We sell leak protection for homes under our own brand and have it made under contract. Many customers already have a quarter-turn ball valve with a lever and won't pay a plumber, so we need a smart shutoff actuator that mounts over the installed valve and turns its lever.

1. Volume: 20,000 a year.
2. Turn stiff valves: 8 N m at the stem, a quarter turn in 10 s or less.
3. Fit steel or copper pipe of 16 to 42 mm outside diameter, and valves up to 110 mm long between pipe ends.
4. Fit cranked flat levers up to 27 mm wide, held by an M6, M8 or M10 stem nut. The lever stays on the valve.
5. A householder fits it without tools and without opening the pipework.
6. Shut on a radio command, a touch on the unit, or water at a wired probe.
7. Run from our 12 V, 1 A mains adapter and draw no more than 8.4 W.
8. If power fails, the valve stays where it is. The householder can still work it by hand, without tools.
9. Cellars, under sinks and some outdoor walls in sun: IP66, 0 to 50 °C.
10. Space: at most 220 mm along the pipe, 110 mm front to back and 150 mm high, lead not counted.
11. Mass: at most 700 g, since the pipe carries it.
12. Factory cost: at most 26 euros, without the adapter.
13. The maker moulds plastics and assembles small household devices. Assembly is by hand with screwdrivers and an arbor press; there is no welding or potting line. The tooling budget holds 24 moulds, die-casting and rubber moulds included.

## Design

**What 8 N m does to the pipe and the lever**

The torque needs an equal reaction, and only the pipe can give it. One clamp with a 22 mm jaw would react 8 N m as a couple of about 8/0.022 = 360 N at its edges, on thin copper. Two clamps, one each side of the valve, push squarely on the pipe instead. At their closest setting they stand 49.3 mm from the stem, so each sees 8/0.0986 = 81 N. I take two.

The lever is pushed 26.7 mm from the stem, with 8/0.0267 = 300 N. An equal force must act at the stem, or the housing is shoved sideways. So the fork that drives the lever also has a socket over the stem nut, and the housing carries torque only.

**A bridge with two unlike legs**

The housing spans the valve on two legs. The motor is a 370-size can, 24.4 mm across and 30.8 mm long. Lying on top of the gearbox, whose hood ends at 126.3 mm, it would bring the height to 126.3 + 24.4 + 2.4 of cover = 153 mm, over the limit. It stands upright in the left leg, a hollow column, and the unit is 133 mm high.

The open lever lies toward the right leg, so that leg is a blade set behind it. Its front face is 14.5 mm behind the stem axis at the foot and comes forward higher up, which leaves a 27 mm lever only a few tenths of a millimetre.

The blade is also the weak section of the housing. The pipe pushes about 39 mm below its foot section, which is 20.4 by 5.9 mm: 81 × 39 / (20.4 × 5.9² / 6) = 27 MPa, and a little more for its rounded corners, if the jaw can roll on the pipe. ASA yields at around 45 MPa, so the controller's torque cap is part of the strength.

**One clamp design, used twice**

Handed clamps would keep the unit square to every pipe, but with both fixed jaws on one side it would stand off the stem on all pipes but one size. They would also need a second fixed jaw with its liner and a second lock pad: three more moulds on top of 21, which uses up the budget of 24. I use one design and turn the right clamp half round.

The price is alignment. The fixed jaws face opposite ways, with their faces 18 mm either side of the centreline, so the unit is in line only on a 36 mm pipe. On 21 mm pipe it sits about 6° askew, and more with thinner pipe or with the clamps close in.

Each clamp is a slide block with a fixed jaw, a swing jaw on a 5 mm pin, and an M5 screw with a wing knob. The screw runs through two 8 mm cross pins that turn as the jaws tilt. At 1.5 N m on the knob the screw pulls about 1.5/(0.2 × 0.005) = 1,500 N. It acts 14 mm from the hinge and the pipe 32 mm, so the grip is about 650 N. Grooved TPE liners spread it.

The blocks slide on dovetail rails under the legs. The clear gap between them goes from 65 to 125 mm. A separate lock for each slide would add two more things to forget. Instead, the swing jaw's knuckle pushes a toothed pad into a 1 mm rack on the rail. Shutting the jaws fully frees the slide; gripping a pipe locks it.

Jaws and pads are PA6-GF30. Zinc jaws would be about five times as heavy, with only some 100 g to spare.

**Six spur stages**

The motor gives 12 mN m at 0.7 A, which is the 8.4 W allowed. Six stages give 2.4 × 4.4 × 4 × 4.4 × 2.73 × 4.18 = 2,120 to 1. At 90% a mesh the output is 0.012 × 2,120 × 0.53 = 13.5 N m, which I rate as a 13 N m peak, and the current is capped for 8. At 4,600 rpm under load, 90° takes 6.9 s.

A worm would hold the valve better. At 40% efficiency in place of two spur stages, the same motor and ratio would give 13.5 × 0.40/0.81 = 6.7 N m, too little. The spur train's friction has to hold the position.

Tooth loads choose the materials. At 8 N m the output gear's teeth carry 8/0.023 = 348 N and the fifth gear's wheel 170 N, so these gears and the fourth are sintered steel, pressed to shape. The third wheel carries only about 16 N before friction, or 16/(4.3 × 0.5) = 7 MPa over face width times module. The fast gears are therefore moulded plastic, which serves the cost aim. Between them the third pinion is hobbed, case-hardened steel: it has 10 small teeth and carries 64 N.

The gears turn on bought dowel pins between a moulded tray and lid. The output shaft runs in two sintered bronze bushes. Its 9 mm square sees about 8/(0.208 × 0.009³) = 53 MPa in torsion, which suits free-cutting stainless steel.

**A fork that finds the lever**

Levers stand at any angle when the unit is fitted. The fork therefore slides 13 mm on a spring. Fully out, its cup lies 0.5 mm below the coupling's teeth and the fork turns freely. Pressing the body down engages 24 pointed teeth, which turn the fork into mesh. Marks on the hub then vanish into the collar.

The fork has three stepped gaps, about 17, 22 and 28 mm, for different levers. At 27 mm the widest would leave a 27 mm lever no play. The extra millimetre makes each prong half a millimetre thinner, and so weaker. A metal fork would be stiffer, but the steps would need machining or another casting. The cost aim decides for PA6-GF30, with the steps moulded in. The cup's socket takes an M10 nut. It is 20 mm across, because older M10 nuts, 17 mm across the flats, measure up to 17/cos 30° = 19.6 mm over the corners. At 18.9 mm it would take only nuts to ISO 4032, which sit looser in 20 mm. The cup is 22.6 mm across, which leaves it a wall of 1.3 mm, and the lever's room in the fork starts just outside the socket, 10.9 mm from the stem. A sleeve takes M8 or, turned over, M6. Seven keys pass the torque from cup to fork at about 8/0.0118/7 = 97 N each.

**Keeping water out without welding**

The cover is screwed on from below, each screw with a captive seal. A silicone gasket 2.4 mm high is squeezed by 0.5 mm in the seam. An O-ring seals the shaft with 1.22 mm of radial room for its 1.5 mm section, a squeeze of 19%. The sound port has a membrane. Shell and cover are ASA, which stands sun.

**Board and wires**

One board carries the radio controller, motor bridge, watchdog, touch key, lamps and buzzer. Two Hall sensors read a ring magnet on the output shaft, so the controller learns each valve's own stops. Two wires run from the board through clips under the gear tray to the motor. A four-core lead brings 12 V and the probe signal through a grommet in the rear wall. Its hole is oblong, so the finished lead's plug passes through.

**Order of assembly and service**

Pins, bush and motor go into the tray, then the output shaft and the gears, lowest first, then the lid. The gearbox is screwed into the shell; magnet wheel, board and cover follow. The fork comes as a unit and is screwed to the shaft from below. The clamps are built onto the rails last. Four screws open the housing for service.

**Check against the brief**

- Volume: the processes suit 20,000 a year, nearly all with fixed tools or bar work. The time for hand assembly has to be worked out.
- 8 N m: the drive can give 13.5, but the cap for 8 rests on the assumed 90% a mesh, so it has to be set from measured torque. The blade leg and the fork's prongs are to be tested at full load and 50 °C, where ASA and PA6 are weaker.
- 10 s: met, 6.9 s.
- Pipes of 16 to 42 mm: to be tested at both ends, because of the skew.
- Valves of 110 mm: they fit, with up to 125 mm clear. At 110 mm only 17 mm of each block, about half, is still on its rail, so the hold there is to be tested.
- Stem nuts: met for nuts to ISO 4032 (over the corners M6 has 11.5 mm in a seat of 11.8, M8 15.0 in 15.2), and for older M10 nuts, whose 19.6 mm over the corners goes into the 20 mm socket. The sleeve is held by three small ribs that need tuning on the first mouldings.
- Levers: missed in part. On a 21 mm pipe the skew turns the open lever about 6° toward the blade. A 17 mm lever has just under 6° of room there and a 27 mm lever almost none, so some valves stop several degrees short of fully open. They still shut. Before release the fixed jaws need loose spacers for pipes under 36 mm, just over 18 − 16/2 = 10 mm thick for the thinnest, so that the skew never turns the lever toward the blade. One thickness won't serve: 10 mm on a 35 mm pipe makes 45 mm, and the jaws open to 43. The set of thicknesses has to be worked out, and so has a way to hold a spacer in place during fitting that still lets the jaws shut fully to free the slide. The model has no spacers yet. The tests at full load come with the spacers in.
- Fitting without tools: the clamps close round the uncut pipe by their knobs, and the fork is pressed on. Whether fingers reach 1.5 N m on a 27 mm knob is to be tested. The sleeve lies flush in its socket, so pulling it out by finger is to be tested.
- Radio, touch and probe: radio and touch are provided, and so are the probe's socket and input. The probe itself isn't in the model yet and has to be chosen; radio range is to be tested.
- 12 V, 8.4 W: met by the torque cap. At 8 N m the motor takes about 0.7 × 8/13.5 = 0.4 A, or 5 W, which leaves room for the board's 3.3 × 0.15 = 0.5 W. Without the cap, the bridge's own limit of 0.7 A plus the board would go slightly over.
- Power failure: friction holds the valve, to be tested with vibration. There is no hand release; the user undoes two knobs and lifts the unit off, which is slow. Whether that is quick enough in a leak is a question for the buyer, still open; if not, the drive needs a hand release.
- IP66 and 0 to 50 °C: to be tested. For outdoor walls the PA6-GF30 and TPE parts need grades stabilised against sunlight, still to be chosen.
- Space: met, 192 mm long with the clamps at their widest locked setting, about 95 mm deep with the jaws open, 133 mm high.
- Mass: met, 603 g.
- Moulds: met, 21, or 22 with one for the spacers. Hand assembly: screws, presses, snaps and a little glue; the soldering on the board and at the motor has to be bought in; upsetting the clamp screws' tips on an arbor press is to be tested.
- 26 euros: not costed; parts, board and assembly time have to be priced before release. The shared clamp, plastic fast gears and moulded fork serve it.

design.py (build123d, millimetres) builds the pieces and their assembly, and ends with product, the parts list, where each made piece names the folder of its shop programs. Its other words: bodies: what moves as one, the first standing still; joins: how the copies of a body hold; joints: a tree, each at 0 in the pose drawn; stops: copies that meet at the end of a range; loops: pins that close a linkage; couples: gears, screws, belts and cables; springs: their two ends; cables: drawn only; order: each copy with the way it comes from, and how far; show: about six seconds of the product at work; stands: false if it is held, hung or bolted down; mounted: what a wall, door or bench holds; yearly: how many are made in a year; spec: the ratings, loads, sizes and flows of such a product; drives: what moves each axis; tools: tool points with their payload. Part 1 of 2:

FILE: design.py
import functools
import math

from build123d import *


# Ball valve servo. X runs along the pipe and Z up the valve stem; the output shaft stands at the origin.
draft, standing = 0.6, (Align.CENTER, Align.CENTER, Align.MIN)

# Housing
seam_z, foot_z, wall = 107, 55.2, 2.7
plan_x, plan_a, plan_b, plan_full = -2.2, 74, 35.5, 0.2
belly_depth, belly_rise = 19, 0.06
# cover, outside and inside: z, and how far the ends and the sides stand in from the seam
cover_rows = [(seam_z, 0, 0), (112, 0.6, 0.3), (117, 1.5, 0.8), (121, 2.6, 1.5), (124, 3.9, 2.7), (126.2, 5.6, 4.4), (127.8, 8.2, 6.8), (128.9, 13, 10), (129.9, 22, 14.5), (131, 34, 20), (132, 50, 26.5), (132.5, 64, 31.8), (132.6, 71, 34.4)]
cover_room = [(seam_z - 1, 3.68, 3.68), (112, 3.8, 3.78), (117, 4.1, 3.93), (120.5, 4.8, 4.2), (123, 5.9, 4.9), (124.6, 7.3, 6.1), (125.7, 9.4, 8), (126.6, 13.5, 10.7), (127.5, 22, 15), (128.6, 34, 20.2), (129.6, 50, 26.5), (130.1, 64, 31.8), (130.2, 71, 34.4)]
groove, tongue, tongue_height, gasket_h, gasket_squeeze = (1.2, 2.7), (1.43, 2.47), 1.2, 2.4, 0.5
gasket_beads, bead_d = 44, 1.52  # they hold the gasket upright in its groove
groove_depth = tongue_height + gasket_h - gasket_squeeze
# left leg at foot, knee and seam: outer end, inner face, half width, middle, fullness
left_leg = [(-67.7, -73.4, plan_x - plan_a), (-43.5, -41.1, -37), (20.5, 29.3, plan_b), (-1, -0.3, 0), (0.8, 0.42, plan_full)]
# right leg at foot, knee and seam: inner end, outer end, front, back
right_leg = [(42.4, 40.5, 38.5), (62.8, 64.8, 69.5), (14.5, 12.3, 5.2), (20.4, 21.5, 22.2)]
blade_slant = 0.06  # its front recedes toward the outer end, where the open lever lies
left_axis, right_axis = (-56, -2), (53, 17.5)
collar_z, collar_d, collar_bore, collar_roof, collar_blend, seal_z = 78.5, 30.7, 27.4, 92, 1.8, 96.1
shell_screws = [(x, y) for x in (-34.5, 34.5) for y in (-23, 23)]
recess_d, recess_z, keyhole_w, keyhole_y = 7.6, 102, 4.2, 28.5
screw_seal = (6.4, 2.86, 1)  # bonded seal, captive on each shell screw by its lip: outside, bore, thickness
vent, dimple, dimple_d, dimple_z, vent_top = (-24.3, -22.2), (18.5, -22.7), 2.8, 94.6, 96.6  # the first hole is a sound port
lead_x, lead_y, lead_z, lead_hole, lead_stretch = 48, 22, 101.5, 5, 3.6  # the hole is oblong and passes the lead's plug
button_x, button_z, button_d, dish_d, petals, petal_r, light_r = 42, 128.4, 15.4, 22, 10, 5.9, 8.8

# Rails and clamps. A clamp's own Y runs from its fixed jaw to its swing jaw, and its +X end faces the valve.
rail_y, rail_x, rail_top, rail_foot, rail_z, keel_w, keel_z = 11, (43.7, 72), 16.2, 18.4, 48.9, 7.4, 46
left_sole = [(-rail_y, foot_z - 0.1), (30, foot_z + 0.35), (30, rail_z), (-rail_y, rail_z)]  # the left foot's draft
clamp_x, clamp_in = 63.3, 49.3  # a clamp's middle as drawn, and at its stop just outside the fork's sweep; it locks up to 30 further out (65 to 125 clear between the blocks), and slides off beyond to be exchanged
rack_pitch, rack_depth, rack_top = 1, 0.55, 52.3  # on each rail's flank toward the swing jaw
lands, land_play = [(-1, 50.7, 1.3), (-1, 53.1, 1.3), (1, 53.5, 1.8)], 0.08  # flat ribs in the slot: side, z, width
stop_x, stop_l, stop_w, stop_top = 11, 3, 2, 47.9  # the block's lug, which runs in the keel
gutter = (8.4, 47.9)  # in the corners of the dovetail slot: inner edge and floor
block_l, block_z, knuckle_x, knuckle_r, neck_w, jaw_w = 33.4, 54.9, (-13.7, 12.7), 7.2, 11.8, 22.4
hinge, fixed_eye, swing_eye, eye_r = (22.2, 47.7), (-8, 38.6), (25.2, 33), 7
hinge_d, hinge_l, cross_d, long_pin, short_pin, thrust_hole, spot_d = 5, 26, 8, 27, 22.2, 5.1, 7
hinge_float = 0.3  # the swing jaw's bore is oblong, so that the grip on the pipe bears on the lock pad
spring_seat, pin_slot = 3.3, (1, 1)  # on the cross pins: a spot face for the spring, and a slot in one end to clock them by, width and depth
fixed_tip, swing_tip, tip_r = (-8, 4), (21.7, 4), 4
fixed_back = [(-12, block_z), (-13.5, 47.5), (-15.3, 42.7), (-17.4, 38), (-19, 33), (-19.8, 27), (-19.5, 20), (-17.4, 12), (-14.8, 6.8)]
fixed_face = [(-4.6, 7), (-6, 10.5), (-7, 15), (-6.8, 20), (-4.8, 25), (-1.4, 30.3)]
fixed_arch = [(2, 33.7), (5.7, 36.4), (10.4, 38.7), (15, 40.1)]
swing_back = [(31.4, 40), (32.3, 33), (32.7, 25), (32.1, 15), (29.6, 8)]
swing_face = [(18.3, 7.2), (19.8, 10.5), (20.7, 15.5), (20.3, 21), (18.9, 26)]
# half widths down a jaw: z, x
jaw_side = [(29, 11.2), (18, 10.8), (8, 9.7), (-1, 8.2)]
inner_flare, outer_flare = [(47.6, block_l / 2), (42, 14.2), (36, 12.3)], [(42.6, block_l / 2), (36, 13.3)]
liner_t, liner_cheek, liner_step, jaw_edge = 1.5, 2.2, 9.4, 0.6
slot_w, swing_waist = 7.2, 28
shoulder_stop = [(11.2, 38.6), (14.6, 40.6), (31, 40.8)]  # under the knuckles, where the swing jaw's shoulders end its travel
pad_w, pad_reach, pad_back, pad_z, pad_travel = 10, 13.5, 12.4, (49, 52), 0.7  # lock pad: its stem, the end and the back of its toothed bar
pad_nose, notch_r = (10, 25), 6  # the arc, in degrees over the hinge, on which the knuckle backs the pad, and the floor of the notch that lets it go
screw_d, screw_pitch, thread_l, screw_collar, screw_square, spot_face = 5, 0.8, 30, 6.5, 4.5, 2.8
stake_d, stake_h = 6.6, 0.8  # the screw's tip is upset behind its nut
knob_off, square_l, crush_rib = 12.7, 10, 0.87
# knob along its axis: z, half span and half thickness of the wing, radius of the hub
knob_rows = [(0, 5, 2.8, 5.5), (2.5, 5.1, 2.8, 5.6), (5, 5.9, 2.8, 5.6), (7.5, 8, 2.8, 5.2), (10, 10, 2.8, 4.3), (12.5, 11.8, 2.8, 3.2), (15, 13.1, 2.8, 2), (17.3, 13.5, 2.8, 1), (19.4, 13.1, 2.8, 1), (21.1, 11.6, 2.6, 1), (22.4, 9.3, 2.1, 0.8), (23.2, 6.2, 1.3, 0.5), (23.6, 3, 0.4, 0.2)]
knob_open, knob_shut = -2880, 3530  # the knob's turn each way: from a pipe of 43 to the stop; the slide is locked on pipes from 15

# Fork, as it stands pressed in on a valve
hub_d, hub_top, hub_bore, lip_t = 26.6, 90, 22.6, 2
head_top, head_split, head_ledge, head_z, prong_z, prong_y, head_r = 71.3, 67, 63.2, 56.3, 51.8, -28.2, 15
head_splay, prong_back, prong_fillet = 6, -23.3, 0.8
# lever seats: half width, y at the bottom of the head, y and z where the slant ends
lever_seats = [(8.4, -10.85, -15.75, head_split), (11.2, -17.4, -23.6, head_split), (14, -23.1, prong_y, 61.3)]
cheek_cores, core_depth = [(12.4, -14, 4.6, 2), (14.7, -20.4, 3.4, 1.5)], 11  # x, y, length, width
marks, mark_l = 30, 5
fork_range = (-11, collar_roof - hub_top)
plate_t, plate_r, cup_floor, cup_top = 3, 12.35, 68.2, 81.5
cup_keys, key_w, key_top, cup_screws, ear_t = range(-45, 226, 45), 2.6, 70, [(-11.6, -7.2), (11.6, -7.2)], 1.2
# The cup's socket takes the whole of an M10 stem nut, 16 or 17 across its flats. The sleeve in it takes M8 or, turned over, M6, and is pulled out for M10.
socket_d, socket_depth, stem_hole, nut_seats, seat_depth = 20, 10.5, 10.4, (15.2, 11.8), 7
socket_corner, gate_flat = 0.7, 0.55  # the radius under the socket's roof, and the depth of the flats on cup and sleeve that keep their gates' stubs off the bores
dog_teeth, dog_root, dog_tip, dog_point, coupling_z = 24, 7.8, 8.95, 0.9, (71, 77)
coupling_hub, coupling_top, spring_top, spring_room = 15.4, 90.6, 79, 12.7
dog_turn = 180 / dog_teeth  # sets a gap between two teeth over each corner of the shaft's square

# Gear train, from the motor to the output: module, teeth of the pinion, teeth of the wheel, bearing of the pinion's axis from the wheel's
stages = [(0.5, 10, 24, 98), (0.5, 10, 44, 188), (0.5, 10, 40, 263), (0.5, 10, 44, 187), (0.75, 11, 30, 90), (1, 11, 46, 195.4)]
pressure_angle, shift, backlash, pinion_bore = 25, 0.3, 0.12, 2.1
# faces of each pinion and its wheel, bottom and top
pinion_z = [(116.4, 119.6), (121.6, 124.2), (117.2, 122), (113.2, 117.4), (108.1, 113.5), (100.2, 107.6)]  # the fourth gear's pinion reaches over the output gear's tips, and is shorter than the fifth wheel so that it clears them as the gears float
wheel_z = [(116.6, 119), (122, 124), (117.4, 121.7), (113.5, 117.1), (107.6, 113.2), (100.3, 107.3)]
gear_pins = [(2, 14, 112), (2, 18, 108), (2, 18, 108), (3, 20, 100.4), (3, 20, 96.6)]  # diameter, length, foot
pin_room, peg_d, peg_room, lead_in = (0.2, 0.2, 0.1, 0.1, 0.1), 2, 0.2, 0.3  # in the lid's holes; the three pins that carry the most load have the close ones
case_wall, pan_z, deck_z, motor_z, rim_z, hood_z = 1.6, 98.1, 105.6, 110, 117.5, 124.7  # the hood clears the stub of the second gear's gate
inner_r, outer_r, notch_fillet = case_wall / 2, 1.5 * case_wall, 1  # where the case's walls meet its floors, and where its bays meet
mount_ears, mount_z = [(18.5, -22.7), (18.5, 22.7), (-12, -27.2), (-12, 27.2)], 115
lid_ears, pegs = [(-51, 16.8), (-52, -18.6)], [(6, -27.4), (6, 27.4)]
motor_d, motor_l, motor_holes, motor_flat, motor_rpm = 24.4, 30.8, 17, 0.5, 4600  # 370 size can motor with a flat on its 2 mm shaft, and its speed on a stiff valve
motor_deck, boss_relief = motor_z + 2, 7
shaft_d, shaft_square, journal_d, shaft_z, wheel_seat, wheel_flats = 12, 9, 8, (80.6, 122.8), 119.3, 6
nose_d, seal_cone = 11, 1.8  # the shaft's lower square passes its O-ring untouched, and a 15 degree cone opens the ring
clip_groove, clip_d, clip_t = 6, 12, 0.7  # DIN 6799 over the output gear
wire_clips, clip_gap = [(-42, 13, deck_z, 0), (-18, 13.5, pan_z, 15), (0, 20, pan_z, 0), (17, 14, pan_z, -25)], 1.75  # under the tray: x, y, root, heading
feedback_r, magnet_t, magnet_h = 23, 1.5, 3
board_z, board_t, board_holes = 112.5, 1.6, [(34.5, -13.6), (34.5, 13.6), (55.5, -13.6)]
board_edge = [(24, -16.5), (27, -19), (54, -19), (61.5, -13.5), (65.5, -7), (65.5, 7), (61.5, 13.5), (54, 19), (27, 19), (24, 16.5), (24, 11.5), (27, 5), (27, -5), (24, -11.5)]
touch_seat = 5.1
lead_socket, motor_socket, socket_pitch, socket_h, plug_top = (42.6, -15.8), (41.6, 15.8), 1.5, 4.5, 5.6  # JST ZH
branch, supply_end, probe_end = (22, 46, lead_z), (-8, 46, lead_z + 6), (-8, 46, lead_z - 6)


def polar(r, angle, about=(0, 0)):
    return about[0] + r * math.cos(math.radians(angle)), about[1] + r * math.sin(math.radians(angle))


axles, turns = [(0, 0)], [0]  # place and turn of the motor, the five compound gears and the output gear
for module, small, large, bearing in stages[::-1]:
    axles.insert(0, polar(module * (small + large) / 2, bearing, axles[0]))
    turns.insert(0, (bearing + 180 + 180 / small + (bearing - turns[0]) * large / small) % 360)
wheel_r = [module * (large / 2 + 1 - shift) for module, _, large, _ in stages]
ratio = math.prod(large / small for _, small, large, _ in stages)
upper_bush_z = wheel_z[-1][1] + clip_t + 0.2
motor_screws = [polar(motor_holes / 2, angle, axles[0]) for angle in (135, -45)]
eye_span = math.dist(fixed_eye, swing_eye)
screw_l = round(spot_face + eye_span - knob_open / 360 * screw_pitch + cross_d / 2, 2)
screw_tilt = math.degrees(math.atan2(swing_eye[1] - fixed_eye[1], swing_eye[0] - fixed_eye[0]))


def post(at, z0, z1, d, lean=draft):
    """A round boss or hole, d across at z0, that narrows toward z1."""
    r1 = d / 2 - abs(z1 - z0) * math.tan(math.radians(lean))
    plane = Plane((*at, z0), z_dir=(0, 0, z1 - z0))
    return Solid.make_cone(d / 2, r1, abs(z1 - z0), plane) if lean else Solid.make_cylinder(d / 2, abs(z1 - z0), plane)


def outline(points, plane=Plane.XY):
    return plane * Face(Wire.make_polygon(points))


def tapered(plane, w, h, depth, r=0.0, lean=draft):
    """A rib or pocket, w by h on the plane, that narrows along the plane's normal."""
    with BuildPart() as block:
        for z in (0, depth):
            less = z * math.tan(math.radians(lean))
            with BuildSketch(plane.offset(z)):
                RectangleRounded(w - 2 * less, h - 2 * less, r - less) if r else Rectangle(w - 2 * less, h - 2 * less)
        loft(ruled=True)
    return block.part


def level(x, y, z, up=1):
    return Plane((x, y, z), x_dir=(1, 0, 0), z_dir=(0, 0, up))


def upright(x, y, z, way=1):
    return Plane((x, y, z), x_dir=(1, 0, 0), z_dir=(0, way, 0))


def turned(points):
    """A solid of revolution about Z, from (r, z) corners."""
    with BuildPart() as body:
        with BuildSketch(Plane.XZ):
            Polygon(*points, align=None)
        revolve(axis=Axis.Z)
    return body.part


# ---------------------------------------------------------------- housing skin

def ring(points, cut=3):
    """A smooth closed curve, as two splines that meet cut points before and after the first."""
    count = len(points)
    at = lambda k: Vector(points[k % count])
    way = lambda k: (8 * (at(k + 1) - at(k - 1)) - at(k + 2) + at(k - 2)) / 12
    spans = (range(-cut, cut + 1), range(cut, count - cut + 1))
    return Wire([Edge.make_spline([at(k) for k in span], [way(k) * (len(span) - 1) for k in (span[0], span[-1])], parameters=[k / (len(span) - 1) for k in range(len(span))], scale=False) for span in spans])


def plan_points(ends=0.0, sides=None, count=32):
    a, b = plan_a - ends, plan_b - (ends if sides is None else sides)
    angles = [math.pi * (1 + 2 * k / count) for k in range(count)]
    return [(plan_x + a * math.cos(t), b * math.sin(t) * (1 + plan_full * math.cos(t) ** 4)) for t in angles]


def oval(z, ends=0.0, sides=None):
    """The housing's outline at height z, drawn in at its ends and sides."""
    return ring([(x, y, z) for x, y in plan_points(ends, sides)])


def dome(rows, count=24):
    """Ovals on a curve through the rows, closest at the rim and the crown."""
    line = Edge.make_spline(rows)
    return Solid.make_loft([oval(*(line @ math.sin(k * math.pi / 2 / count) ** 2)) for k in range(count + 1)])


def along_leg(rows, z):
    t = (z - foot_z) / (seam_z - foot_z)
    return [a * (1 - t) * (1 - 2 * t) + 4 * b * t * (1 - t) + c * t * (2 * t - 1) for a, b, c in rows]


def belly(x, y, z):
    u, d = (x - plan_x) / plan_a, max(seam_z - z, 0) / (belly_depth - belly_rise * x)
    return math.sqrt(u * u + (y / plan_b / (1 + plan_full * u ** 4)) ** 2 + (0.95 * d ** 2.6 + 0.05 * d) / (1 + u * u + u ** 4)) - 1


def column(x, y, z):
    end, _, half, middle, full = along_leg(left_leg, z)
    u = (x - plan_x) / (plan_x - end)
    return math.hypot(u, (y - middle) / half / (1 + full * u ** 4)) - 1


def gap(surface, x, y, z):
    """How far a point lies outside a surface, and the surface's normal."""
    f = surface(x, y, z)
    n = [surface(x + 0.01, y, z) - f, surface(x, y + 0.01, z) - f, f - surface(x, y, z - 0.01)]
    size = math.hypot(*n)
    return 0.01 * f / size, [v / size for v in n]


def blend(first, second, radius, way=1):
    """Two surfaces joined (way 1) or cut by each other (way -1), with a fillet."""
    (a, m), (b, n) = first, second
    reach = radius * (1 - sum(p * q for p, q in zip(m, n))) + 0.01
    h = min(max(0.5 + way * 0.5 * (b - a) / reach, 0), 1)
    normal = [h * p + (1 - h) * q for p, q in zip(m, n)]
    return h * a + (1 - h) * b - way * reach * h * (1 - h), [v / math.hypot(*normal) for v in normal]


def left_skin(x, y, z):
    leg = blend(gap(column, x, y, z), (x - along_leg(left_leg, z)[1], (1, 0, 0)), 6, -1)
    return blend(leg, gap(belly, x, y, z), 7)[0]


def right_skin(x, y, z):
    """The blade leg; its fillet runs out just under the belly's skin."""
    x0, x1, y0, y1 = along_leg(right_leg, z)
    ends, faces = max((x0 - x, (-1, 0, 0)), (x - x1, (1, 0, 0))), max((y0 + blade_slant * (x - right_axis[0]) - y, (0, -1, 0)), (y - y1, (0, 1, 0)))
    away, normal = gap(belly, x, y, z)
    sunk = 0.15 + (max(math.dist((x, y), right_axis) - 22, 0) / 4) ** 2
    leg = blend(blend(ends, faces, 2.6, -1), (away + sunk, normal), 10)
    side, normal = gap(belly, x, y, seam_z)
    return blend(leg, (side + 0.3 + 0.025 * (seam_z - z), normal), 3, -1)[0]


def flowing(skin, axis, ways, inset, count):
    """A loft from a leg's foot up to the seam, through sections that follow its skin."""
    floor, lines = foot_z + inset, []
    high = seam_z - floor
    for dx, dy in ways:
        dx, dy = dx / math.hypot(dx, dy), dy / math.hypot(dx, dy)

        def reach(height, low, top):
            for _ in range(17):
                r = (low + top) / 2
                low, top = (r, top) if skin(axis[0] + r * dx, axis[1] + r * dy, height(r)) < -inset else (low, r)
            return axis[0] + r * dx, axis[1] + r * dy, height(r)

        first, last = reach(lambda r: floor, 0, 30), reach(lambda r: seam_z, 0, 140)
        r0, r1 = math.dist(first[:2], axis), math.dist(last[:2], axis)
        line = [first]
        for v in (k / count for k in range(1, count)):
            t = max(v - 0.5, 0) * 2
            w = r0 + high * v + (r1 - r0) * (0.1 * v + 0.9 * t * t * (3 - 2 * t))
            line.append(reach(lambda r: floor + w - r, max(w - high, 0), w))
        lines.append([*line, last])
    return Solid.make_loft([ring(list(row)) for row in zip(*lines)])


@functools.cache
def hull(inset=0.0):
    """Belly and legs, or with an inset the room inside them."""
    def blade_room(x, y, z):
        """Its walls thin toward the foot, and it ends bluntly short of the blade's edge."""
        low = (seam_z - z) / (seam_z - foot_z)
        return max(right_skin(x, y, z) - inset * 0.2 * low ** 2, x - along_leg(right_leg, z)[1] + inset * 2.3 * low)

    left = flowing(left_skin, left_axis, [(x - left_axis[0], y - left_axis[1]) for x, y in plan_points(count=56)], inset, 40)
    right = flowing(blade_room if inset else right_skin, right_axis, [(2 * math.sin(k * math.pi / 20), -math.cos(k * math.pi / 20)) for k in range(20, 60)], inset, 24)
    return left + right


def flank(z):
    """Half the rail's width at height z."""
    return rail_foot / 2 + (rail_top - rail_foot) / 2 * (z - rail_z) / (foot_z - rail_z)


def rack(x0, x1, y, z0, z1, back):
    """Teeth along a rail's flank, from x0 to x1. Their points stand y off the flank, and the bar behind them reaches to back."""
    steps = round(2 * (x1 - x0) / rack_pitch)
    points = [(x0 + k * rack_pitch / 2, flank(z0) + y + (rack_depth + 0.05) * (1 - k % 2)) for k in range(steps + 1)]
    return Solid.extrude(outline([*points, (x1, back), (x0, back)], level(0, 0, z0)), (0, flank(z1) - flank(z0), z1 - z0))


def rail(ridge):
    """The right leg's dovetail rail; the left one is the same, turned half round. Its top falls away from y = ridge, and its ends from its middle."""
    middle, length, slope = sum(rail_x) / 2, rail_x[1] - rail_x[0], math.tan(math.radians(draft))
    half = [(rail_top / 2, foot_z), (rail_foot / 2, rail_z), (keel_w / 2, rail_z), (keel_w / 2 - 0.05, keel_z)]
    top = [(y, foot_z + 0.25 - abs(y - ridge) * slope) for y in (rail_y - rail_top / 2, ridge, rail_y + rail_top / 2)]
    ends = [(length / 2 - 0.6, -9.3), (length / 2 - 0.1, -7.5), (length / 2, 0), (length / 2 - 0.1, 7.5), (length / 2 - 0.6, 9.3)]
    with BuildPart() as bar:
        extrude(outline([(rail_y + s * y, z) for s in (1, -1) for y, z in half[::s] if z < foot_z] + top, Plane.YZ.offset(rail_x[0] - 1)), length + 2, dir=(1, 0, 0))
        extrude(outline([(middle + s * x, rail_y + s * y) for s in (1, -1) for x, y in ends]), seam_z, dir=(0, 0, 1), mode=Mode.INTERSECT)
        for x0, x1 in ((rail_x[0] + 1.3, clamp_in + stop_x - 2.6), (clamp_in + stop_x, rail_x[1] - 1.3)):  # cored from below; the rib between stops the block
            add(tapered(level((x0 + x1) / 2, rail_y, keel_z), x1 - x0, 3.6, 7, lean=1), mode=Mode.SUBTRACT)
        add(tapered(level(rail_x[1], rail_y, keel_z), 6, stop_w + 0.8, stop_top + 0.4 - keel_z), mode=Mode.SUBTRACT)  # the lug's way in
        for x in (middle - length / 4, middle + length / 4):
            for y in (-5.1, 5.1):
                add(tapered(level(x, rail_y + y, rail_z), length / 2 - 2.6, 1.6, 3.6, lean=1), mode=Mode.SUBTRACT)
        x0, x1 = ((round((clamp_x - x) / rack_pitch) + s / 2) * rack_pitch for x, s in zip(rail_x[::-1], (-1, 1)))
        with Locations(Location((clamp_x, rail_y, 0), (0, 0, 180))):
            add(rack(x0, x1, -rack_depth, rail_z - 0.5, rack_top, rail_foot), mode=Mode.SUBTRACT)
    return bar.part


@functools.cache
def make_shell():
    keyhole = lambda y, less: math.copysign(keyhole_y - less, y)
    with BuildPart() as inside:  # collar tube, screw posts and bosses
        add([post((0, 0), 80, seal_z, collar_bore + 4.8), post((0, 0), seal_z, seal_z + 1.5, 21.6), post(vent, 85, vent_top, 6.8)])
        add([post(at, 80, recess_z + 2, recess_d + 3.8) for at in shell_screws])
        add([tapered(level(x, keyhole(y, 2), 80), keyhole_w + 3.6, 9, recess_z + 2 - 80) for x, y in shell_screws])
        add([post(at, recess_z + 2, seam_z, 6.2) for at in shell_screws])
        add([post(at, 85, mount_z, 6.4) for at in mount_ears])
        add([tapered(level(x, y + math.copysign(7, y), 85), 1.7, 12, seam_z - 86) for x, y in mount_ears])
        add([tapered(Plane((x, y, 85), x_dir=(-y, x, 0), z_dir=(0, 0, 1)), 12.6, 2.1, mount_z - 86) for x, y in mount_ears])  # gussets against the reaction torque
        add([post(at, 85, board_z, 5.2) for at in board_holes])
        add(tapered(level(lead_x, lead_y + 3, 90), 15 + lead_stretch, 10.6, seam_z - 90))
        add(Solid.make_box(180, 100, seam_z - 70, Plane((-90, -50, 70))) - hull(wall / 2), mode=Mode.SUBTRACT)
    with BuildPart() as hollows:
        # the fork's room, the shaft's way, the seat of its O-ring and the gear tray's pilot
        add(turned([(0, collar_z), (collar_bore / 2 + 0.45, collar_z), (collar_bore / 2 + 0.15, collar_z + 0.4), (collar_bore / 2, collar_roof), (shaft_d / 2 + 0.2, collar_roof), (shaft_d / 2 + 0.2, seal_z - 1.8),
                    (7.2, seal_z - 1.8), (7.2, seal_z - 0.45), (7.5, seal_z), (9.1, seal_z), (9.1, seal_z + 1.1), (9.5, seal_z + 1.5), (0, seal_z + 1.5)]))
        add([post(at, 84, recess_z, recess_d + 0.2) for at in shell_screws])
        add([tapered(level(x, keyhole(y, 3), 84), keyhole_w + 0.2, 6.2, recess_z - 84, 1) for x, y in shell_screws])
        add([post(at, recess_z, seam_z, 3.2) for at in shell_screws])
        add([post(at, 85, z, dimple_d + 0.15) for at, z in ((vent, vent_top), (dimple, dimple_z))])
        add([post(at, mount_z, 98, 2.5, 0.5) for at in mount_ears])
        add([post(at, board_z, 100, 1.85, 0.5) for at in board_holes])
        add(tapered(upright(lead_x, lead_y + 10, lead_z - 3.9, -1), 9.2 + lead_stretch, 16.2, 10, 2, 1))  # seat of the lead's grommet
        with BuildSketch(upright(lead_x, lead_y, lead_z)):
            SlotCenterToCenter(lead_stretch, lead_hole)
        extrude(amount=4, both=True)
    x0, x1, y0, y1 = along_leg(right_leg, foot_z)
    with BuildPart() as splay:  # at the blade's foot
        with BuildSketch(level((x0 + x1 + 2.3) / 2, (y0 + y1 - 3.9) / 2, foot_z + 0.05)):
            RectangleRounded(x1 - x0 + 1.7, y1 - y0 + 1.1, 3.2)
        with BuildSketch(level((x0 + x1 - 1) / 2, (y0 + y1 - 0.6) / 2, foot_z + 2.7)):
            RectangleRounded(x1 - x0 - 2, y1 - y0 - 2, 1.8)
        loft()
    with BuildPart() as shell:
        add(hull())
        add(post((0, 0), collar_z, 91, collar_d, -10.5))
        fillet(shell.edges().filter_by(lambda e: math.hypot(e.center().X, e.center().Y) < collar_d * 0.6).sort_by(Axis.Z)[-1], collar_blend)
        extrude(outline(left_sole, Plane.YZ), 80, dir=(-1, 0, 0), mode=Mode.SUBTRACT)
        add([rail(right_axis[1]), rail(rail_y - rail_top / 2 + 0.5).rotate(Axis.Z, 180), splay.part])
        add(hull(wall), mode=Mode.SUBTRACT)
        add(inside.part)
        extrude(Face(oval(seam_z, tongue[0]), [oval(seam_z, tongue[1])]), tongue_height, dir=(0, 0, 1))
        add(hollows.part, mode=Mode.SUBTRACT)
    return shell.part


def petal_sketch(z, play=0.0):
    with BuildSketch(level(0, 0, z)) as lights:
        with PolarLocations(petal_r, petals):
            SlotOverall(3.2 - play, 1.8 - play)
    return lights.sketch


@functools.cache
def make_cover():
    def dish(down, grow):
        return Solid.make_loft([Wire.make_circle(button_d / 2 + grow, level(button_x, 0, button_z - down)), Wire.make_circle(dish_d / 2 + grow, level(button_x - 1.6, 0, button_z + 3.4 - down))])

    outer, inner = (Solid.make_loft([oval(seam_z, side), oval(seam_z + groove_depth, side + lean)], ruled=True) for side, lean in zip(groove, (0.06, -0.06)))  # the gasket's groove
    with BuildPart() as room:
        add(dome(cover_room))
        add(dish(2, 1.5), mode=Mode.SUBTRACT)
        for at in shell_screws:
            add([post(at, seam_z, 131, 5.9, -draft), tapered(level(at[0], at[1] + math.copysign(4.5, at[1]), seam_z), 1.3, 7, 24, lean=-draft)], mode=Mode.SUBTRACT)
    with BuildPart() as cover:
        add(dome(cover_rows))
        add(dish(0, 0), mode=Mode.SUBTRACT)
        add(room.part, mode=Mode.SUBTRACT)
        add(outer - inner, mode=Mode.SUBTRACT)
        extrude(petal_sketch(button_z).moved(Location((button_x, 0, 0))), -2, mode=Mode.SUBTRACT)
        for at in shell_screws:
            add(post(at, seam_z, 124.5, 2.5, 0.5), mode=Mode.SUBTRACT)
    return cover.part


def make_light_ring():
    """Clear ring whose petals fill the windows round the touch button."""
    with BuildPart() as light:
        with BuildSketch():
            Circle(light_r)
            Circle(3.4, mode=Mode.SUBTRACT)
        extrude(amount=-1.5)
        extrude(petal_sketch(0, 0.1), 2)
    return light.part


def make_seam_gasket():
    with BuildPart() as gasket:
        extrude(Face(oval(0, tongue[0]), [oval(0, tongue[1])]), gasket_h, dir=(0, 0, 1))
        middle = oval(0, sum(groove) / 2)
        with Locations(*(middle @ ((k + 0.5) / gasket_beads) for k in range(gasket_beads))):
            Cylinder(bead_d / 2, gasket_h, align=standing)
    return gasket.part


# ---------------------------------------------------------------- gearbox

def teeth(module, count, moved, z):
    """An involute spur gear's outline with fully rounded roots, and a tooth on +X."""
    pitch, angle = module * count / 2, math.radians(pressure_angle)
    base, root, tip = pitch * math.cos(angle), pitch - module * (1.25 - moved), pitch + module * (1 + moved - 0.15 * (moved > 0))
    thick = (math.pi / 2 + 2 * moved * math.tan(angle) - backlash / 2 - 0.03 / module) / count

    def half(r):
        a = math.acos(min(base / r, 1))
        return math.degrees(thick + math.tan(angle) - angle - math.tan(a) + a)

    start, edges = max(base, root + module * (0.48 if moved > 0 else 0.36)), []
    flank = [start, start + 0.4 * (tip - start), tip]
    for k in range(count):
        at = lambda r, side, k=k: (*polar(r, 360 * k / count + side * half(r)), z)
        edges += [Edge.make_three_point_arc(*(at(r, -1) for r in flank)), Edge.make_line(at(tip, -1), at(tip, 1)), Edge.make_three_point_arc(*(at(r, 1) for r in flank[::-1]))]
        edges.append(Edge.make_three_point_arc(at(start, 1), at(root, 0, k + 0.5), at(start, -1, k + 1)))
    return Face(Wire(edges))


def make_motor_pinion():
    (module, count, _, _), (z0, z1) = stages[0], pinion_z[0]
    with BuildPart() as pinion:
        extrude(teeth(module, count, shift, 0), z1 - z0)
        with BuildSketch():  # a light press on the motor's shaft, whose flat drives it
            Circle(0.98)
            split(bisect_by=Plane.YZ.offset(motor_flat), keep=Keep.BOTTOM)
        extrude(amount=z1 - z0, mode=Mode.SUBTRACT)
    return pinion.part


def gear_foot(k):
    return min(wheel_z[k - 1][0], pinion_z[k][0])


def compound_gear(k, play):
    """Gear k: the wheel of one stage with the pinion of the next."""
    foot = gear_foot(k)
    with BuildPart() as gear:
        extrude(teeth(stages[k - 1][0], stages[k - 1][2], -shift, wheel_z[k - 1][0] - foot), wheel_z[k - 1][1] - wheel_z[k - 1][0])
        extrude(teeth(stages[k][0], stages[k][1], shift, pinion_z[k][0] - foot), pinion_z[k][1] - pinion_z[k][0])
        Hole((gear_pins[k - 1][0] + play) / 2)
    return gear.part


def make_first_gear():
    """A plain hub lifts its pinion to the second gear's wheel."""
    with BuildPart() as gear:
        add([compound_gear(1, 0.1), post((0, 0), wheel_z[0][1] - gear_foot(1), pinion_z[1][0] - gear_foot(1), 6.4)])
        Hole((gear_pins[0][0] + 0.1) / 2)
    return gear.part


def make_second_gear():
    return compound_gear(2, 0.1)


def make_third_pinion():
    """Case-hardened steel; its teeth run on through the third gear and are driven by it."""
    (module, count, _, _), height = stages[3], wheel_z[2][1] - gear_foot(3)
    with BuildPart() as pinion:
        extrude(teeth(module, count, shift, 0), height)
        Hole(pinion_bore / 2)
    return pinion.part


def make_third_gear():
    low, high = (z - gear_foot(3) for z in wheel_z[2])
    with BuildPart() as gear:
        extrude(teeth(stages[2][0], stages[2][2], -shift, low), high - low)
        extrude(teeth(stages[3][0] * 0.992, stages[3][1], shift, low), high - low, mode=Mode.SUBTRACT)  # a press fit on the pinion
        Hole(2.35)
    return gear.part


def make_fourth_gear():
    return compound_gear(4, 0.12)


def make_fifth_gear():
    return compound_gear(5, 0.12)


def square_drive(z, d, play, turn=0.0):
    """A socket for a square on the output shaft, whose corners keep the diameter d."""
    with BuildSketch(level(0, 0, z)) as square:
        Rectangle(shaft_square + play, shaft_square + play, rotation=turn)
        Rectangle(d + play, d + play, rotation=turn + 45, mode=Mode.INTERSECT)
    return square.sketch


def make_output_gear():
    (module, _, count, _), height = stages[-1], wheel_z[-1][1] - wheel_z[-1][0]
    with BuildPart() as gear:
        extrude(teeth(module, count, -shift, 0), height)
        extrude(square_drive(0, shaft_d, 0.1), height, mode=Mode.SUBTRACT)
    return gear.part


def make_output_shaft():
    foot, top = shaft_z
    nose, seat, neck = coupling_top + 0.2 - foot, wheel_z[-1][0] - foot, wheel_z[-1][1] - foot
    r, journal, head, length = shaft_d / 2 - 0.02, journal_d / 2 - 0.02, wheel_seat - foot, top - foot
    with BuildPart() as shaft:
        add(turned([(0, 0), (nose_d / 2 - 0.8, 0), (nose_d / 2, 0.8), (nose_d / 2, nose), (r, nose + seal_cone), (r, neck - 0.5), (r - 0.5, neck),
                    (clip_groove / 2, neck), (clip_groove / 2, neck + clip_t + 0.1), (journal, neck + clip_t + 0.1), (journal, length - 0.5), (journal - 0.5, length), (0, length)]))
        for z0, z1 in ((0, nose), (seat, neck)):
            with BuildSketch(level(0, 0, z0)):
                Circle(shaft_d)
                Rectangle(shaft_square, shaft_square, mode=Mode.SUBTRACT)
            extrude(amount=z1 - z0, mode=Mode.SUBTRACT)
        with BuildSketch(level(0, 0, head)):
            with Locations((-wheel_flats / 2 - 2, 0), (wheel_flats / 2 + 2, 0)):
                Rectangle(4, journal_d)
        extrude(amount=length - head, mode=Mode.SUBTRACT)
        add(turned([(0, 0), (2.2, 0), (2, 0.2), (2, 10), (1.65, 10), (1.65, 12.5), (0, 13.1)]), mode=Mode.SUBTRACT)  # M4
        add(turned([(0, length), (1.75, length), (1.5, length - 0.25), (1.5, length - 6.5), (1.25, length - 6.5), (1.25, length - 8.5), (0, length - 8.95)]), mode=Mode.SUBTRACT)  # M3
    return shaft.part


def flanged_bush(bore, outer, length, flange):
    """Its flange ends at z = 0 and takes the shaft's thrust."""
    with BuildPart() as bush:
        for d, depth in ((flange, 1), (outer, length)):
            with BuildSketch():
                Circle(d / 2)
            extrude(amount=-depth)
        Hole(bore / 2 + 0.01)
    return bush.part


def make_lower_bush():
    return flanged_bush(shaft_d, 15, 4, 18)


def make_upper_bush():
    return flanged_bush(journal_d, 11, 8, 14)


def case_bays():
    """The round bays of the gear case: centre and radius inside."""
    return [(axles[0], motor_d / 2 + 0.3), *((at, r + 0.55) for at, r in zip(axles[1:], wheel_r))]


def ear(at, z0, z1, d):
    """A screw ear with its web to the nearest bay."""
    centre, r = min(case_bays(), key=lambda bay: math.dist(bay[0], at) - bay[1])
    angle = math.degrees(math.atan2(at[1] - centre[1], at[0] - centre[0]))
    with BuildPart() as lug:
        with BuildSketch(level(*polar(-1.5, angle, at), z0)):
            SlotCenterToCenter(3, d, rotation=angle)
        extrude(amount=z1 - z0, taper=draft)
    return lug.part


def bay_block(bays, z0, z1, grow, notch, edge=0.0):
    """Round bays run together: at z0 their radii are larger by grow, and they narrow toward z1. notch rounds the creases between them, and edge the end at z1."""
    with BuildPart() as block:
        add([post(at, z0, z1, 2 * (r + grow)) for at, r in bays])
        fillet(block.edges().filter_by(Edge.is_interior), notch)
        if edge:
            fillet(block.faces().sort_by(Axis.Z)[0 if z1 < z0 else -1].edges(), edge)
    return block.part


def between(edges, z0, z1):
    """The edges whose middles lie between two levels."""
    return edges.filter_by_position(Axis.Z, z0 + 0.01, z1 - 0.01)


def rooted(block, z, way=1, radius=inner_r):
    """A block that stands on the level z (way 1) or hangs from it (way -1), with a fillet round its root."""
    ground = post((0, 0), z, z - way, 4 * plan_a, 0)
    with BuildPart() as flared:
        add([block, ground])
        fillet(between(flared.edges(), z - 0.1, z + 0.1).filter_by(Edge.is_interior), radius)
        add(ground, mode=Mode.SUBTRACT)
    return flared.part


def boss(at, z0, z1, d):
    return rooted(post(at, z0, z1, d), z0, math.copysign(1, z1 - z0))


@functools.cache
def make_gear_tray():
    bays, floor, deck = case_bays(), pan_z + case_wall, deck_z + case_wall
    pan = [(axles[6], bays[6][1] + 0.1), (axles[5], 7.4)]
    with BuildPart() as room:
        add(bay_block(bays[:6], rim_z, deck, 0.1, outer_r, inner_r))
        add(rooted(bay_block([*bays[:2], (axles[2], 1.2)], deck, motor_deck, case_wall - 0.2, notch_fillet), deck), mode=Mode.SUBTRACT)  # motor deck, with the foot of the second pin's post
        fillet(between(room.edges(), motor_deck - 0.1, motor_deck + 0.1).filter_by(lambda e: not e.is_interior), inner_r)
        add(bay_block(pan, rim_z, floor, 0.1, outer_r, inner_r))
    with BuildPart() as tray:
        add(bay_block(bays[2:6], rim_z, deck_z, case_wall, notch_fillet, outer_r))
        add(bay_block(pan, rim_z, pan_z, case_wall, notch_fillet, outer_r))
        fillet(between(tray.edges(Select.NEW), pan_z, rim_z), inner_r)
        add(bay_block(bays[:2], rim_z, deck_z, case_wall, notch_fillet))
        fillet(between(tray.edges(Select.NEW), deck_z, rim_z), inner_r)
        add(turned([(0, pan_z), (9.05, pan_z), (9.05, seal_z + 0.5), (8.65, seal_z + 0.1), (0, seal_z + 0.1)]))  # pilot
        add([ear(at, rim_z, mount_z, 6.4) for at in mount_ears])
        add([ear(at, rim_z, rim_z - 7, 5) for at in lid_ears])
        add([ear(at, rim_z, mount_z, 4.4) for at in pegs])
        add([post(at, rim_z, rim_z + case_wall, peg_d) for at in pegs])
        for k, z in ((4, deck_z), (5, pan_z)):
            add(boss(axles[k], z, gear_pins[k - 1][2] - 1.2, 6.2))
        for x, y, z, heading in wire_clips:  # each pinches the motor's two wires
            with Locations(Location((x, y, z), (0, 0, heading))):
                add([tapered(level(0, s * (clip_gap + 1.2) / 2, 1.2, -1), 3, 1.22, 3.6) for s in (-1, 1)])
        add(room.part, mode=Mode.SUBTRACT)
        for k, z in ((1, motor_deck), (2, motor_deck), (3, deck), (4, deck), (5, floor)):
            d, _, foot = gear_pins[k - 1]
            add((boss if k == 3 else post)(axles[k], z, gear_foot(k) - 0.1, d + 2.6))
            add(post(axles[k], foot, gear_foot(k), 0.99 * d, 0), mode=Mode.SUBTRACT)  # a press fit
        add(bay_block(bays[:2], deck_z, motor_z, -0.05, outer_r, inner_r), mode=Mode.SUBTRACT)  # the motor's room
        add(turned([(0, floor), (9.1, floor), (9.1, floor - 0.5), (7.8, floor - 0.5), (7.47, floor - 0.9), (7.47, seal_z), (0, seal_z)]), mode=Mode.SUBTRACT)  # lower bush
        add(post(axles[0], motor_z, motor_deck, 6.5, 0), mode=Mode.SUBTRACT)
        add([post(at, motor_z, motor_deck, 3.3, 0) for at in motor_screws], mode=Mode.SUBTRACT)
        add([post(at, mount_z, rim_z, 3.2, 0) for at in mount_ears], mode=Mode.SUBTRACT)
        add([post(at, rim_z, rim_z - 6.2, 1.9) for at in lid_ears], mode=Mode.SUBTRACT)
        add([post(at, rim_z, deck_z, boss_relief, -draft) for at in shell_screws if at[0] < 0], mode=Mode.SUBTRACT)
    return tray.part


@functools.cache
def make_gear_lid():
    bays, top = case_bays(), rim_z + case_wall
    low = pinion_z[0][1] + 0.7  # keeps the motor pinion on
    low_hood, high_hood = [(axles[0], 7), bays[1]], [(axles[1], 4.2), bays[2], bays[3]]
    mouths = [pinion_z[1][1] + 0.1, wheel_z[1][1] + 0.1, wheel_z[1][1] + 0.3, rim_z, wheel_z[4][1] + 0.2]  # of the pins' holes
    ends = [hood_z + case_wall, *(foot + length + 0.2 for _, length, foot in gear_pins[1:])]
    with BuildPart() as hoods:
        add(bay_block(high_hood, top, hood_z + case_wall, case_wall - 0.15, notch_fillet, outer_r - 0.15))
        add(bay_block(low_hood, top, low + case_wall, case_wall - 0.15, notch_fillet, case_wall))
        fillet(between(hoods.edges(Select.NEW), top, hood_z), inner_r)
    with BuildPart() as lid:
        add([post((0, 0), rim_z, top, 2 * plan_a), rooted(hoods.part, top, radius=inner_r - 0.1)])
        add(bay_block(bays, rim_z, hood_z + 2 * case_wall, case_wall, notch_fillet), mode=Mode.INTERSECT)
        add([ear(at, rim_z, top, d) for ears, d in ((mount_ears, 6.4), (lid_ears, 5), (pegs, 4.4)) for at in ears])
        add([post(axles[k], z, sum(gear_pins[k - 1][1:]) + 1.4, 5.2) for k, z in ((2, hood_z), (3, hood_z), (4, top))])  # caps over the pins; the cover stops the first one
        add([boss((0, 0), rim_z, upper_bush_z + 1, 14.6), boss(axles[5], rim_z, mouths[4], 6)])
        add([bay_block(hood, rim_z - 1, z, 0.06, outer_r, inner_r) for hood, z in ((low_hood, low), (high_hood, hood_z))], mode=Mode.SUBTRACT)
        add([post(at, hood_z, z, 4.6) for at, z in zip(axles[1:4], mouths)])
        add(boss(polar(-3.4, stages[2][3], axles[3]), hood_z, wheel_z[2][1] + 0.2, 3))  # keeps the third gear down
        for at, (d, _, _), room, mouth, end in zip(axles[1:], gear_pins, pin_room, mouths, ends):
            add([post(at, mouth, end, d + room, 0), post(at, mouth, mouth + lead_in, d + room + 2 * lead_in, 45)], mode=Mode.SUBTRACT)
        add(turned([(0, upper_bush_z), (6, upper_bush_z + 0.6), (5.47, upper_bush_z + 1.4), (5.47, upper_bush_z + 8.2), (4.3, upper_bush_z + 8.2), (4.3, top), (0, top)]), mode=Mode.SUBTRACT)  # upper bush
        add([post(at, rim_z, top, d, 0) for ears, d in ((mount_ears, 3.2), (lid_ears, 2.5), (pegs, peg_d + peg_room)) for at in ears], mode=Mode.SUBTRACT)
        add([post(at, rim_z, top, boss_relief, -draft) for at in shell_screws if at[0] < 0], mode=Mode.SUBTRACT)
    return lid.part


def make_feedback_wheel():
    """Turns with the output shaft and carries the ring magnet."""
    seat = shaft_z[1] - wheel_seat + 0.2
    with BuildPart() as wheel:
        add(turned([(0, 0), (6, 0), (6.05, seat - 1.6), (feedback_r - 1.6, seat - 1.6), (feedback_r - 1.55, 0.7), (feedback_r, 0.7), (feedback_r, seat), (feedback_r + magnet_t, seat),
                    (feedback_r + magnet_t, seat + 1), (feedback_r - 1.6, seat + 1), (feedback_r - 2.6, seat), (7, seat), (6, seat + 1), (0, seat + 1)]))
        with BuildSketch():
            Circle(journal_d / 2 + 0.03)
            Rectangle(wheel_flats + 0.1, journal_d + 1, mode=Mode.INTERSECT)
        extrude(amount=seat - 0.2, mode=Mode.SUBTRACT)
        Hole(1.65)
    return wheel.part


def make_board():
    with BuildPart() as board:
        with BuildSketch():
            Polygon(*board_edge, align=None)
            with Locations(*board_holes):
                Circle(1.25, mode=Mode.SUBTRACT)
            with Locations((button_x, 0)):  # plated seat of the touch spring
                Circle(touch_seat / 2, mode=Mode.SUBTRACT)
        extrude(amount=board_t)
    return board.part


# ---------------------------------------------------------------- fork

def dogs(z, play=0.0, turn=0.0, halves=(0.3, 0.13)):
    """The outline of the coupling's teeth. halves: half a tooth's width at its root and its tip, in pitches."""
    pitch, corners = 360 / dog_teeth, []
    for k in range(dog_teeth):
        for r, part in ((dog_root, -halves[0]), (dog_tip, -halves[1]), (dog_tip, halves[1]), (dog_root, halves[0])):
            widen = math.copysign(1, part) * math.degrees(0.75 * play / r) * (halves[0] > halves[1])
            corners.append(polar(r + play, turn + pitch * (k + part) + widen))
    return outline(corners, level(0, 0, z)).outer_wire()

def lever_room():
    """The stepped seat for levers of three widths."""
    with BuildPart() as room:
        for half, y0, y1, z1 in lever_seats:
            side = [(0, head_z - 6), (0, head_z), (y0, head_z), (y1, z1), *([(y1 + 0.1, head_top + 1), (-32, head_top + 1)] if z1 == head_split else [(-32, z1 + 3.4)]), (-32, head_z - 6)]
            with BuildPart(mode=Mode.PRIVATE) as seat:
                extrude(outline(side, Plane.YZ), half + 1, both=True)
                extrude(outline([(-half - 0.1, 50), (half + 0.1, 50), (half - 0.05, head_split), (half + 0.02, 73), (-half - 0.02, 73), (-half + 0.05, head_split)], Plane.XZ), 40, both=True, mode=Mode.INTERSECT)
            add(seat.part)
    return room.part


def plate_sketch(z, play=0.0):
    """The cup's plate, let into the underside of the fork, with an ear for each screw."""
    with BuildSketch(level(0, 0, z)) as plate:
        Circle(plate_r + play)
        with Locations(*cup_screws):
            Circle(2.25 + play)
        with Locations((0, -10)):
            Rectangle(2 * (lever_seats[0][0] - 0.1 + play), 8)
    return plate.sketch


def keys(play=0.0):
    """They pass the torque from the cup to the fork."""
    with BuildPart() as ribs:
        with Locations(*(Location((*polar(plate_r - 1.1, angle), 0), (0, 0, angle)) for angle in cup_keys)):
            add(tapered(level(0, 0, head_z + plate_t), 2 + 2 * play, key_w + 2 * play, key_top - head_z - plate_t + 6 * play))
    return ribs.part


@functools.cache
def make_fork():
    start = polar(head_r, head_splay)
    side = [start, (start[0] + (start[1] - prong_y) * math.tan(math.radians(head_splay)), prong_y)]
    with BuildSketch(level(0, 0, head_split)) as plan:
        with BuildLine():
            ThreePointArc(side[0], (0, head_r), (-side[0][0], side[0][1]))
            Polyline(*((-x, y) for x, y in side), *side[::-1])
        make_face()
    with BuildPart() as crown:
        extrude(plan.sketch, head_top - head_split + 1, dir=(0, 0, 1), taper=1)
        with BuildSketch(Plane.YZ):
            with BuildLine():
                Spline((-30, head_top - 3.2), (-20, head_top - 1.6), (-10, head_top - 0.2), (-2, head_top), (17, head_top), tangents=((1, 0.16), (1, 0)))
                Polyline((17, head_top), (17, head_split), (-30, head_split), (-30, head_top - 3.2))
            make_face()
        extrude(amount=20, both=True, mode=Mode.INTERSECT)
        fillet(crown.faces().sort_by(Axis.Z)[-1].edges(), 1.3)
    with BuildPart() as fork:
        extrude(plan.sketch, head_split - prong_z, dir=(0, 0, -1), taper=draft)
        with BuildSketch(Plane.YZ) as behind_prongs:
            Polygon((prong_back, head_z), (prong_back - 0.1, prong_z - 1), (25, prong_z - 1), (25, head_z), align=None)
            fillet(behind_prongs.vertices().sort_by_distance((prong_back, head_z, 0))[0], prong_fillet)
        extrude(amount=25, both=True, mode=Mode.SUBTRACT)
        add(tapered(level(0, 17.5, head_z - 1), 50, 40.2, head_ledge - head_z + 1, lean=1), mode=Mode.SUBTRACT)
        add(crown.part)
        for s in (-1, 1):
            corner = [(s * (side[1][0] - 4.8), prong_y - 1.2), (s * (side[1][0] + 2), prong_y + 2.9), (s * (side[1][0] + 2), prong_y - 1.2)]
            extrude(outline(corner, level(0, 0, prong_z)), 20, dir=(0, 0, 1), taper=draft, mode=Mode.SUBTRACT)
        add(post((0, 0), head_ledge, head_z, hub_d + 0.5))
        add(turned([(0, head_split), (hub_d / 2 + 0.6, head_split), (hub_d / 2 + 0.55, head_top), (hub_d / 2 + 0.08, head_top + 0.7), (hub_d / 2 - 0.1, hub_top - 0.5), (hub_d / 2 - 0.5, hub_top), (0, hub_top)]))
        with PolarLocations(hub_d / 2 + 0.1, marks):  # marks that vanish into the collar once the coupling is engaged
            add(tapered(level(0, 0, hub_top, -1), 1.15, 1.4, mark_l, lean=1), mode=Mode.SUBTRACT)
        add(lever_room(), mode=Mode.SUBTRACT)
        add(post((0, 0), head_z, hub_top - lip_t, hub_bore + 0.3), mode=Mode.SUBTRACT)
        add(post((0, 0), head_split, hub_top, coupling_hub + 0.3, 0), mode=Mode.SUBTRACT)
        add([keys(0.05), *(post(at, head_z + plate_t, head_z + plate_t + 6.2, 1.9) for at in cup_screws)], mode=Mode.SUBTRACT)
        extrude(plate_sketch(head_z, 0.1), plate_t, mode=Mode.SUBTRACT)
        with BuildSketch(level(0, 0, head_z - 1)):  # in the middle of each cheek, where it isn't bent
            for x, y, length, width in cheek_cores:
                with Locations((-x, y), (x, y)):
                    SlotOverall(length, width, rotation=90)
        extrude(amount=core_depth, taper=draft, mode=Mode.SUBTRACT)
    return fork.part


def flat_for_gate(r, parting):
    """What a gate's flat takes off the +Y side of a round of radius r; it is drafted both ways from the parting."""
    flat, lean = r - gate_flat, hub_d * math.tan(math.radians(draft))
    return outline([(flat, parting), (flat - lean, parting - hub_d), (hub_d, parting), (flat - lean, parting + hub_d)], Plane.YZ)


def make_fork_cup():
    """Closes the fork from below. Its pointed teeth take the coupling, and its socket goes over the valve's stem nut, which bears the lever's side load."""
    seat, wide, roof = head_z + plate_t, socket_d / 2, head_z + socket_depth
    with BuildPart() as cup:
        extrude(plate_sketch(head_z), plate_t)
        add(lever_room(), mode=Mode.SUBTRACT)
        add([post((0, 0), seat, cup_top, hub_bore), keys()])
        add(Solid.make_loft([dogs(cup_floor, 0.08, dog_turn), dogs(cup_top - dog_point, 0.23, dog_turn), dogs(cup_top, 0.4, dog_turn, (0.492, 0.492))], ruled=True), mode=Mode.SUBTRACT)
        add(turned([(0, head_z), (wide + 0.25, head_z), (wide, head_z + 0.5), (wide - 0.09, roof), (stem_hole / 2, roof), (stem_hole / 2, cup_floor), (0, cup_floor)]), mode=Mode.SUBTRACT)
        fillet(cup.edges().filter_by(GeomType.CIRCLE).filter_by_position(Axis.Z, roof - 0.01, roof + 0.01).sort_by(SortBy.RADIUS)[-1], socket_corner)
        extrude(flat_for_gate(plate_r, seat), plate_r, both=True, mode=Mode.SUBTRACT)
        add([post(at, head_z, z, d, 0) for at in cup_screws for z, d in ((seat - ear_t, 4.6), (seat, 2.4))], mode=Mode.SUBTRACT)
    return cup.part


def make_nut_sleeve():
    """Three ribs hold it in the cup's socket either way up."""
    r, height, edge, (wide, narrow) = socket_d / 2 - 0.11, socket_depth, socket_corner, (d / 2 for d in nut_seats)
    with BuildPart() as sleeve:
        add(turned([(wide + 0.5, 0), (r - edge, 0), (r - 0.05, edge), (r, height / 2), (r - 0.05, height - edge), (r - edge, height), (narrow + 0.5, height),
                    (narrow + 0.03, height - 0.5), (narrow, seat_depth), (wide, seat_depth), (wide + 0.06, 0.5)]))
        with PolarLocations(r - 0.4, 3, 30):
            add([post((0, 0), height / 2, height / 2 + s * 2, 1.02, 4) for s in (-1, 1)])
        extrude(flat_for_gate(r, height / 2), r, both=True, mode=Mode.SUBTRACT)
    return sleeve.part


def make_coupling():
    """Its teeth are pointed, and turn the fork into mesh; its hub guides the fork's lip and holds the spring."""
    height, room, floor, top = (z - coupling_z[0] for z in (coupling_z[1], spring_top, shaft_z[0], coupling_top))
    with BuildPart() as coupling:
        add(Solid.make_loft([dogs(0, -0.3, halves=(0.008, 0.008)), dogs(dog_point, -0.11), dogs(height)], ruled=True))
        add(turned([(0, height), (coupling_hub / 2, height), (coupling_hub / 2 - 0.14, top - 0.4), (coupling_hub / 2 - 0.5, top), (0, top)]))
        add(post((0, 0), 0, room, spring_room + 0.2, 1.2), mode=Mode.SUBTRACT)
        loft([square_drive(floor, nose_d, 0.08, -dog_turn).face(), square_drive(top, nose_d, 0.27, -dog_turn).face()], ruled=True, mode=Mode.SUBTRACT)
        Hole(2.2)
    return coupling.part


# ---------------------------------------------------------------- clamps

def jaw_width(sides, split):
    """The room that a jaw fills along the pipe; its sides are drafted both ways from the parting at y = split."""
    def section(y):
        less = abs(y - split) * math.tan(math.radians(draft))
        right, left = ([(s * (x - less), y, z) for z, x in rows] for s, rows in zip((1, -1), sides))
        top = [(x, y, block_z + 1) for x, _, _ in (left[0], right[0])]
        corners = [left[0], *top, right[0]]
        return Wire([Edge.make_spline(right), Edge.make_line(right[-1], left[-1]), Edge.make_spline(left[::-1]), *(Edge.make_line(a, b) for a, b in zip(corners, corners[1:]))])

    return Solid.make_loft([section(y) for y in (-22, split, 35)], ruled=True)


def across(at, d, length=40, x=0):
    """A bore along the pipe."""
    return Solid.make_cylinder(d / 2, length, Plane((x - length / 2, *at), z_dir=(1, 0, 0)))


def hinge_bore(length=40, x=0):
    with BuildPart() as bore:
        with BuildSketch(Plane.YZ.offset(x)):
            with Locations((hinge[0] + hinge_float / 2, hinge[1])):
                SlotCenterToCenter(hinge_float, hinge_d + 0.15)
        extrude(amount=length / 2, both=True)
    return bore.part


def tip_arc(tip, way, r=tip_r):
    return [polar(r, 270 + way * angle, tip) for angle in (55, -20, -92)]


def liner_zone(face, back, liner_wrap, tip, way, pockets):
    """Where a jaw is rubber: its face, a tongue round its tip, and the pockets that key it. way is 1 if the jaw lies on the +Y side of the pipe."""
    bed, edge = [(y + way * liner_t, z) for y, z in face], face[-1]
    with BuildPart() as tongue:
        with BuildSketch(Plane.YZ):
            with BuildLine():
                arc = ThreePointArc(*tip_arc(tip, way, tip_r - liner_t))
                Spline(arc @ 1, *bed)
                Polyline(bed[-1], (edge[0] - 4 * way, edge[1] + 0.1), (edge[0] - 8 * way, liner_step), (tip[0] - 8 * way, -2), (tip[0] + 12 * way, -2), (tip[0] + 12 * way, liner_wrap + 0.1), (back - way * liner_t, liner_wrap), arc @ 0)
            make_face()
        extrude(amount=15, both=True)
        with BuildSketch(Plane.XZ) as front:
            rows = [(jaw_side[-1][1] - liner_cheek - 0.5, -3), (jaw_side[-2][1] - liner_cheek + 0.2, liner_step), (15, liner_step), (15, 40)]
            Polygon(*rows, *((-x, z) for x, z in rows[::-1]), align=None)
            fillet(front.vertices().filter_by(lambda v: abs(v.Y - liner_step) < 0.01 and abs(v.X) < 14), 1)
        extrude(amount=40, both=True, mode=Mode.INTERSECT)
        for x, z, w, h, floor in pockets:
            add([tapered(upright(s * x, tip[0] - 7.5 * way, z, way), w, h, abs(floor - tip[0]) + 7.5, 1, 1) for s in (-1, 1)])
    return tongue.part


def liner_grooves(face, way, count):
    """The grooves between a liner's ribs; they end just short of the jaw's sides."""
    curve, side, grooves = Edge.make_spline([(0, y, z) for y, z in face]), Edge.make_spline([(x, 0, z) for z, x in jaw_side]), []
    for k in range(count):
        t = (k + 0.3) / (count + 0.1)
        normal = (curve % t).cross(Vector(way, 0, 0))
        length = 2 * side.closest_points((jaw_w / 2, 0, (curve @ t).Z))[0].X - 1.4
        grooves.append(tapered(Plane(curve @ t - normal * 0.3, x_dir=(1, 0, 0), z_dir=normal), length, 2.7, 1, lean=35))
    return grooves


def side_edges(jaw):
    """The edges round a jaw's two sides."""
    edges = [edge for face in jaw.faces() if abs(face.normal_at().X) > 0.7 and abs(face.center().X) > neck_w * 0.6 for edge in face.edges()]
    return [edge for edge in edges if edges.count(edge) == 1]


@functools.cache
def fixed_blank():
    arc = tip_arc(fixed_tip, -1)
    with BuildPart() as blank:
        with BuildSketch(Plane.YZ):
            with BuildLine():
                nose = ThreePointArc(*arc)
                Spline(*fixed_back, arc[0], tangents=((-0.15, -1), nose % 0))
                Spline(arc[2], *fixed_face, *fixed_arch, tangents=(nose % 1, (1, 0.2)))
                knuckle = ThreePointArc(*(polar(knuckle_r, angle, hinge) for angle in (-87, 0, 90)))
                Line(fixed_arch[-1], knuckle @ 0)
                Line(knuckle @ 1, fixed_back[0])
            make_face()
        extrude(amount=20, both=True)
        fillet(blank.edges().filter_by(Axis.X).group_by(Axis.Z)[-1].sort_by(Axis.Y)[0], 1.5)
        add(jaw_width((inner_flare + jaw_side, outer_flare + jaw_side), fixed_tip[0]), mode=Mode.INTERSECT)
        fillet(side_edges(blank), jaw_edge)
    return blank.part


@functools.cache
def swing_blank():
    arc = tip_arc(swing_tip, 1)
    with BuildPart() as blank:
        with BuildSketch(Plane.YZ):
            with BuildLine():
                nose = ThreePointArc(*arc)
                knuckle = ThreePointArc(*(polar(knuckle_r, angle, hinge) for angle in (200, 90, 15)))
                Spline(knuckle @ 1, *swing_back, arc[0], tangents=(knuckle % 1, nose % 0))
                face = Spline(arc[2], *swing_face, polar(eye_r, 180, swing_eye), tangents=(nose % 1, (0, 1)))
                Line(face @ 1, knuckle @ 0)
            make_face()
        extrude(amount=20, both=True)
        add(jaw_width([[(41, jaw_w / 2 + 0.1), *jaw_side]] * 2, hinge[0]), mode=Mode.INTERSECT)
        with BuildPart(mode=Mode.SUBTRACT):  # shoulders beside the neck
            with BuildSketch(Plane.YZ):
                with Locations((hinge[0], swing_eye[1])):
                    Rectangle(30, 30, align=(Align.CENTER, Align.MIN))
                with Locations(swing_eye):
                    Circle(eye_r + 0.12, mode=Mode.SUBTRACT)
            extrude(amount=15, both=True)
            neck = [(neck_w / 2 - 0.15, hinge[0] - 15), (neck_w / 2, hinge[0]), (neck_w / 2 - 0.15, hinge[0] + 15)]
            extrude(outline([(s * x, y) for s in (1, -1) for x, y in neck[::s]], level(0, 0, 30)), 40, dir=(0, 0, 1), mode=Mode.SUBTRACT)
        fillet(side_edges(blank), jaw_edge)
    return blank.part
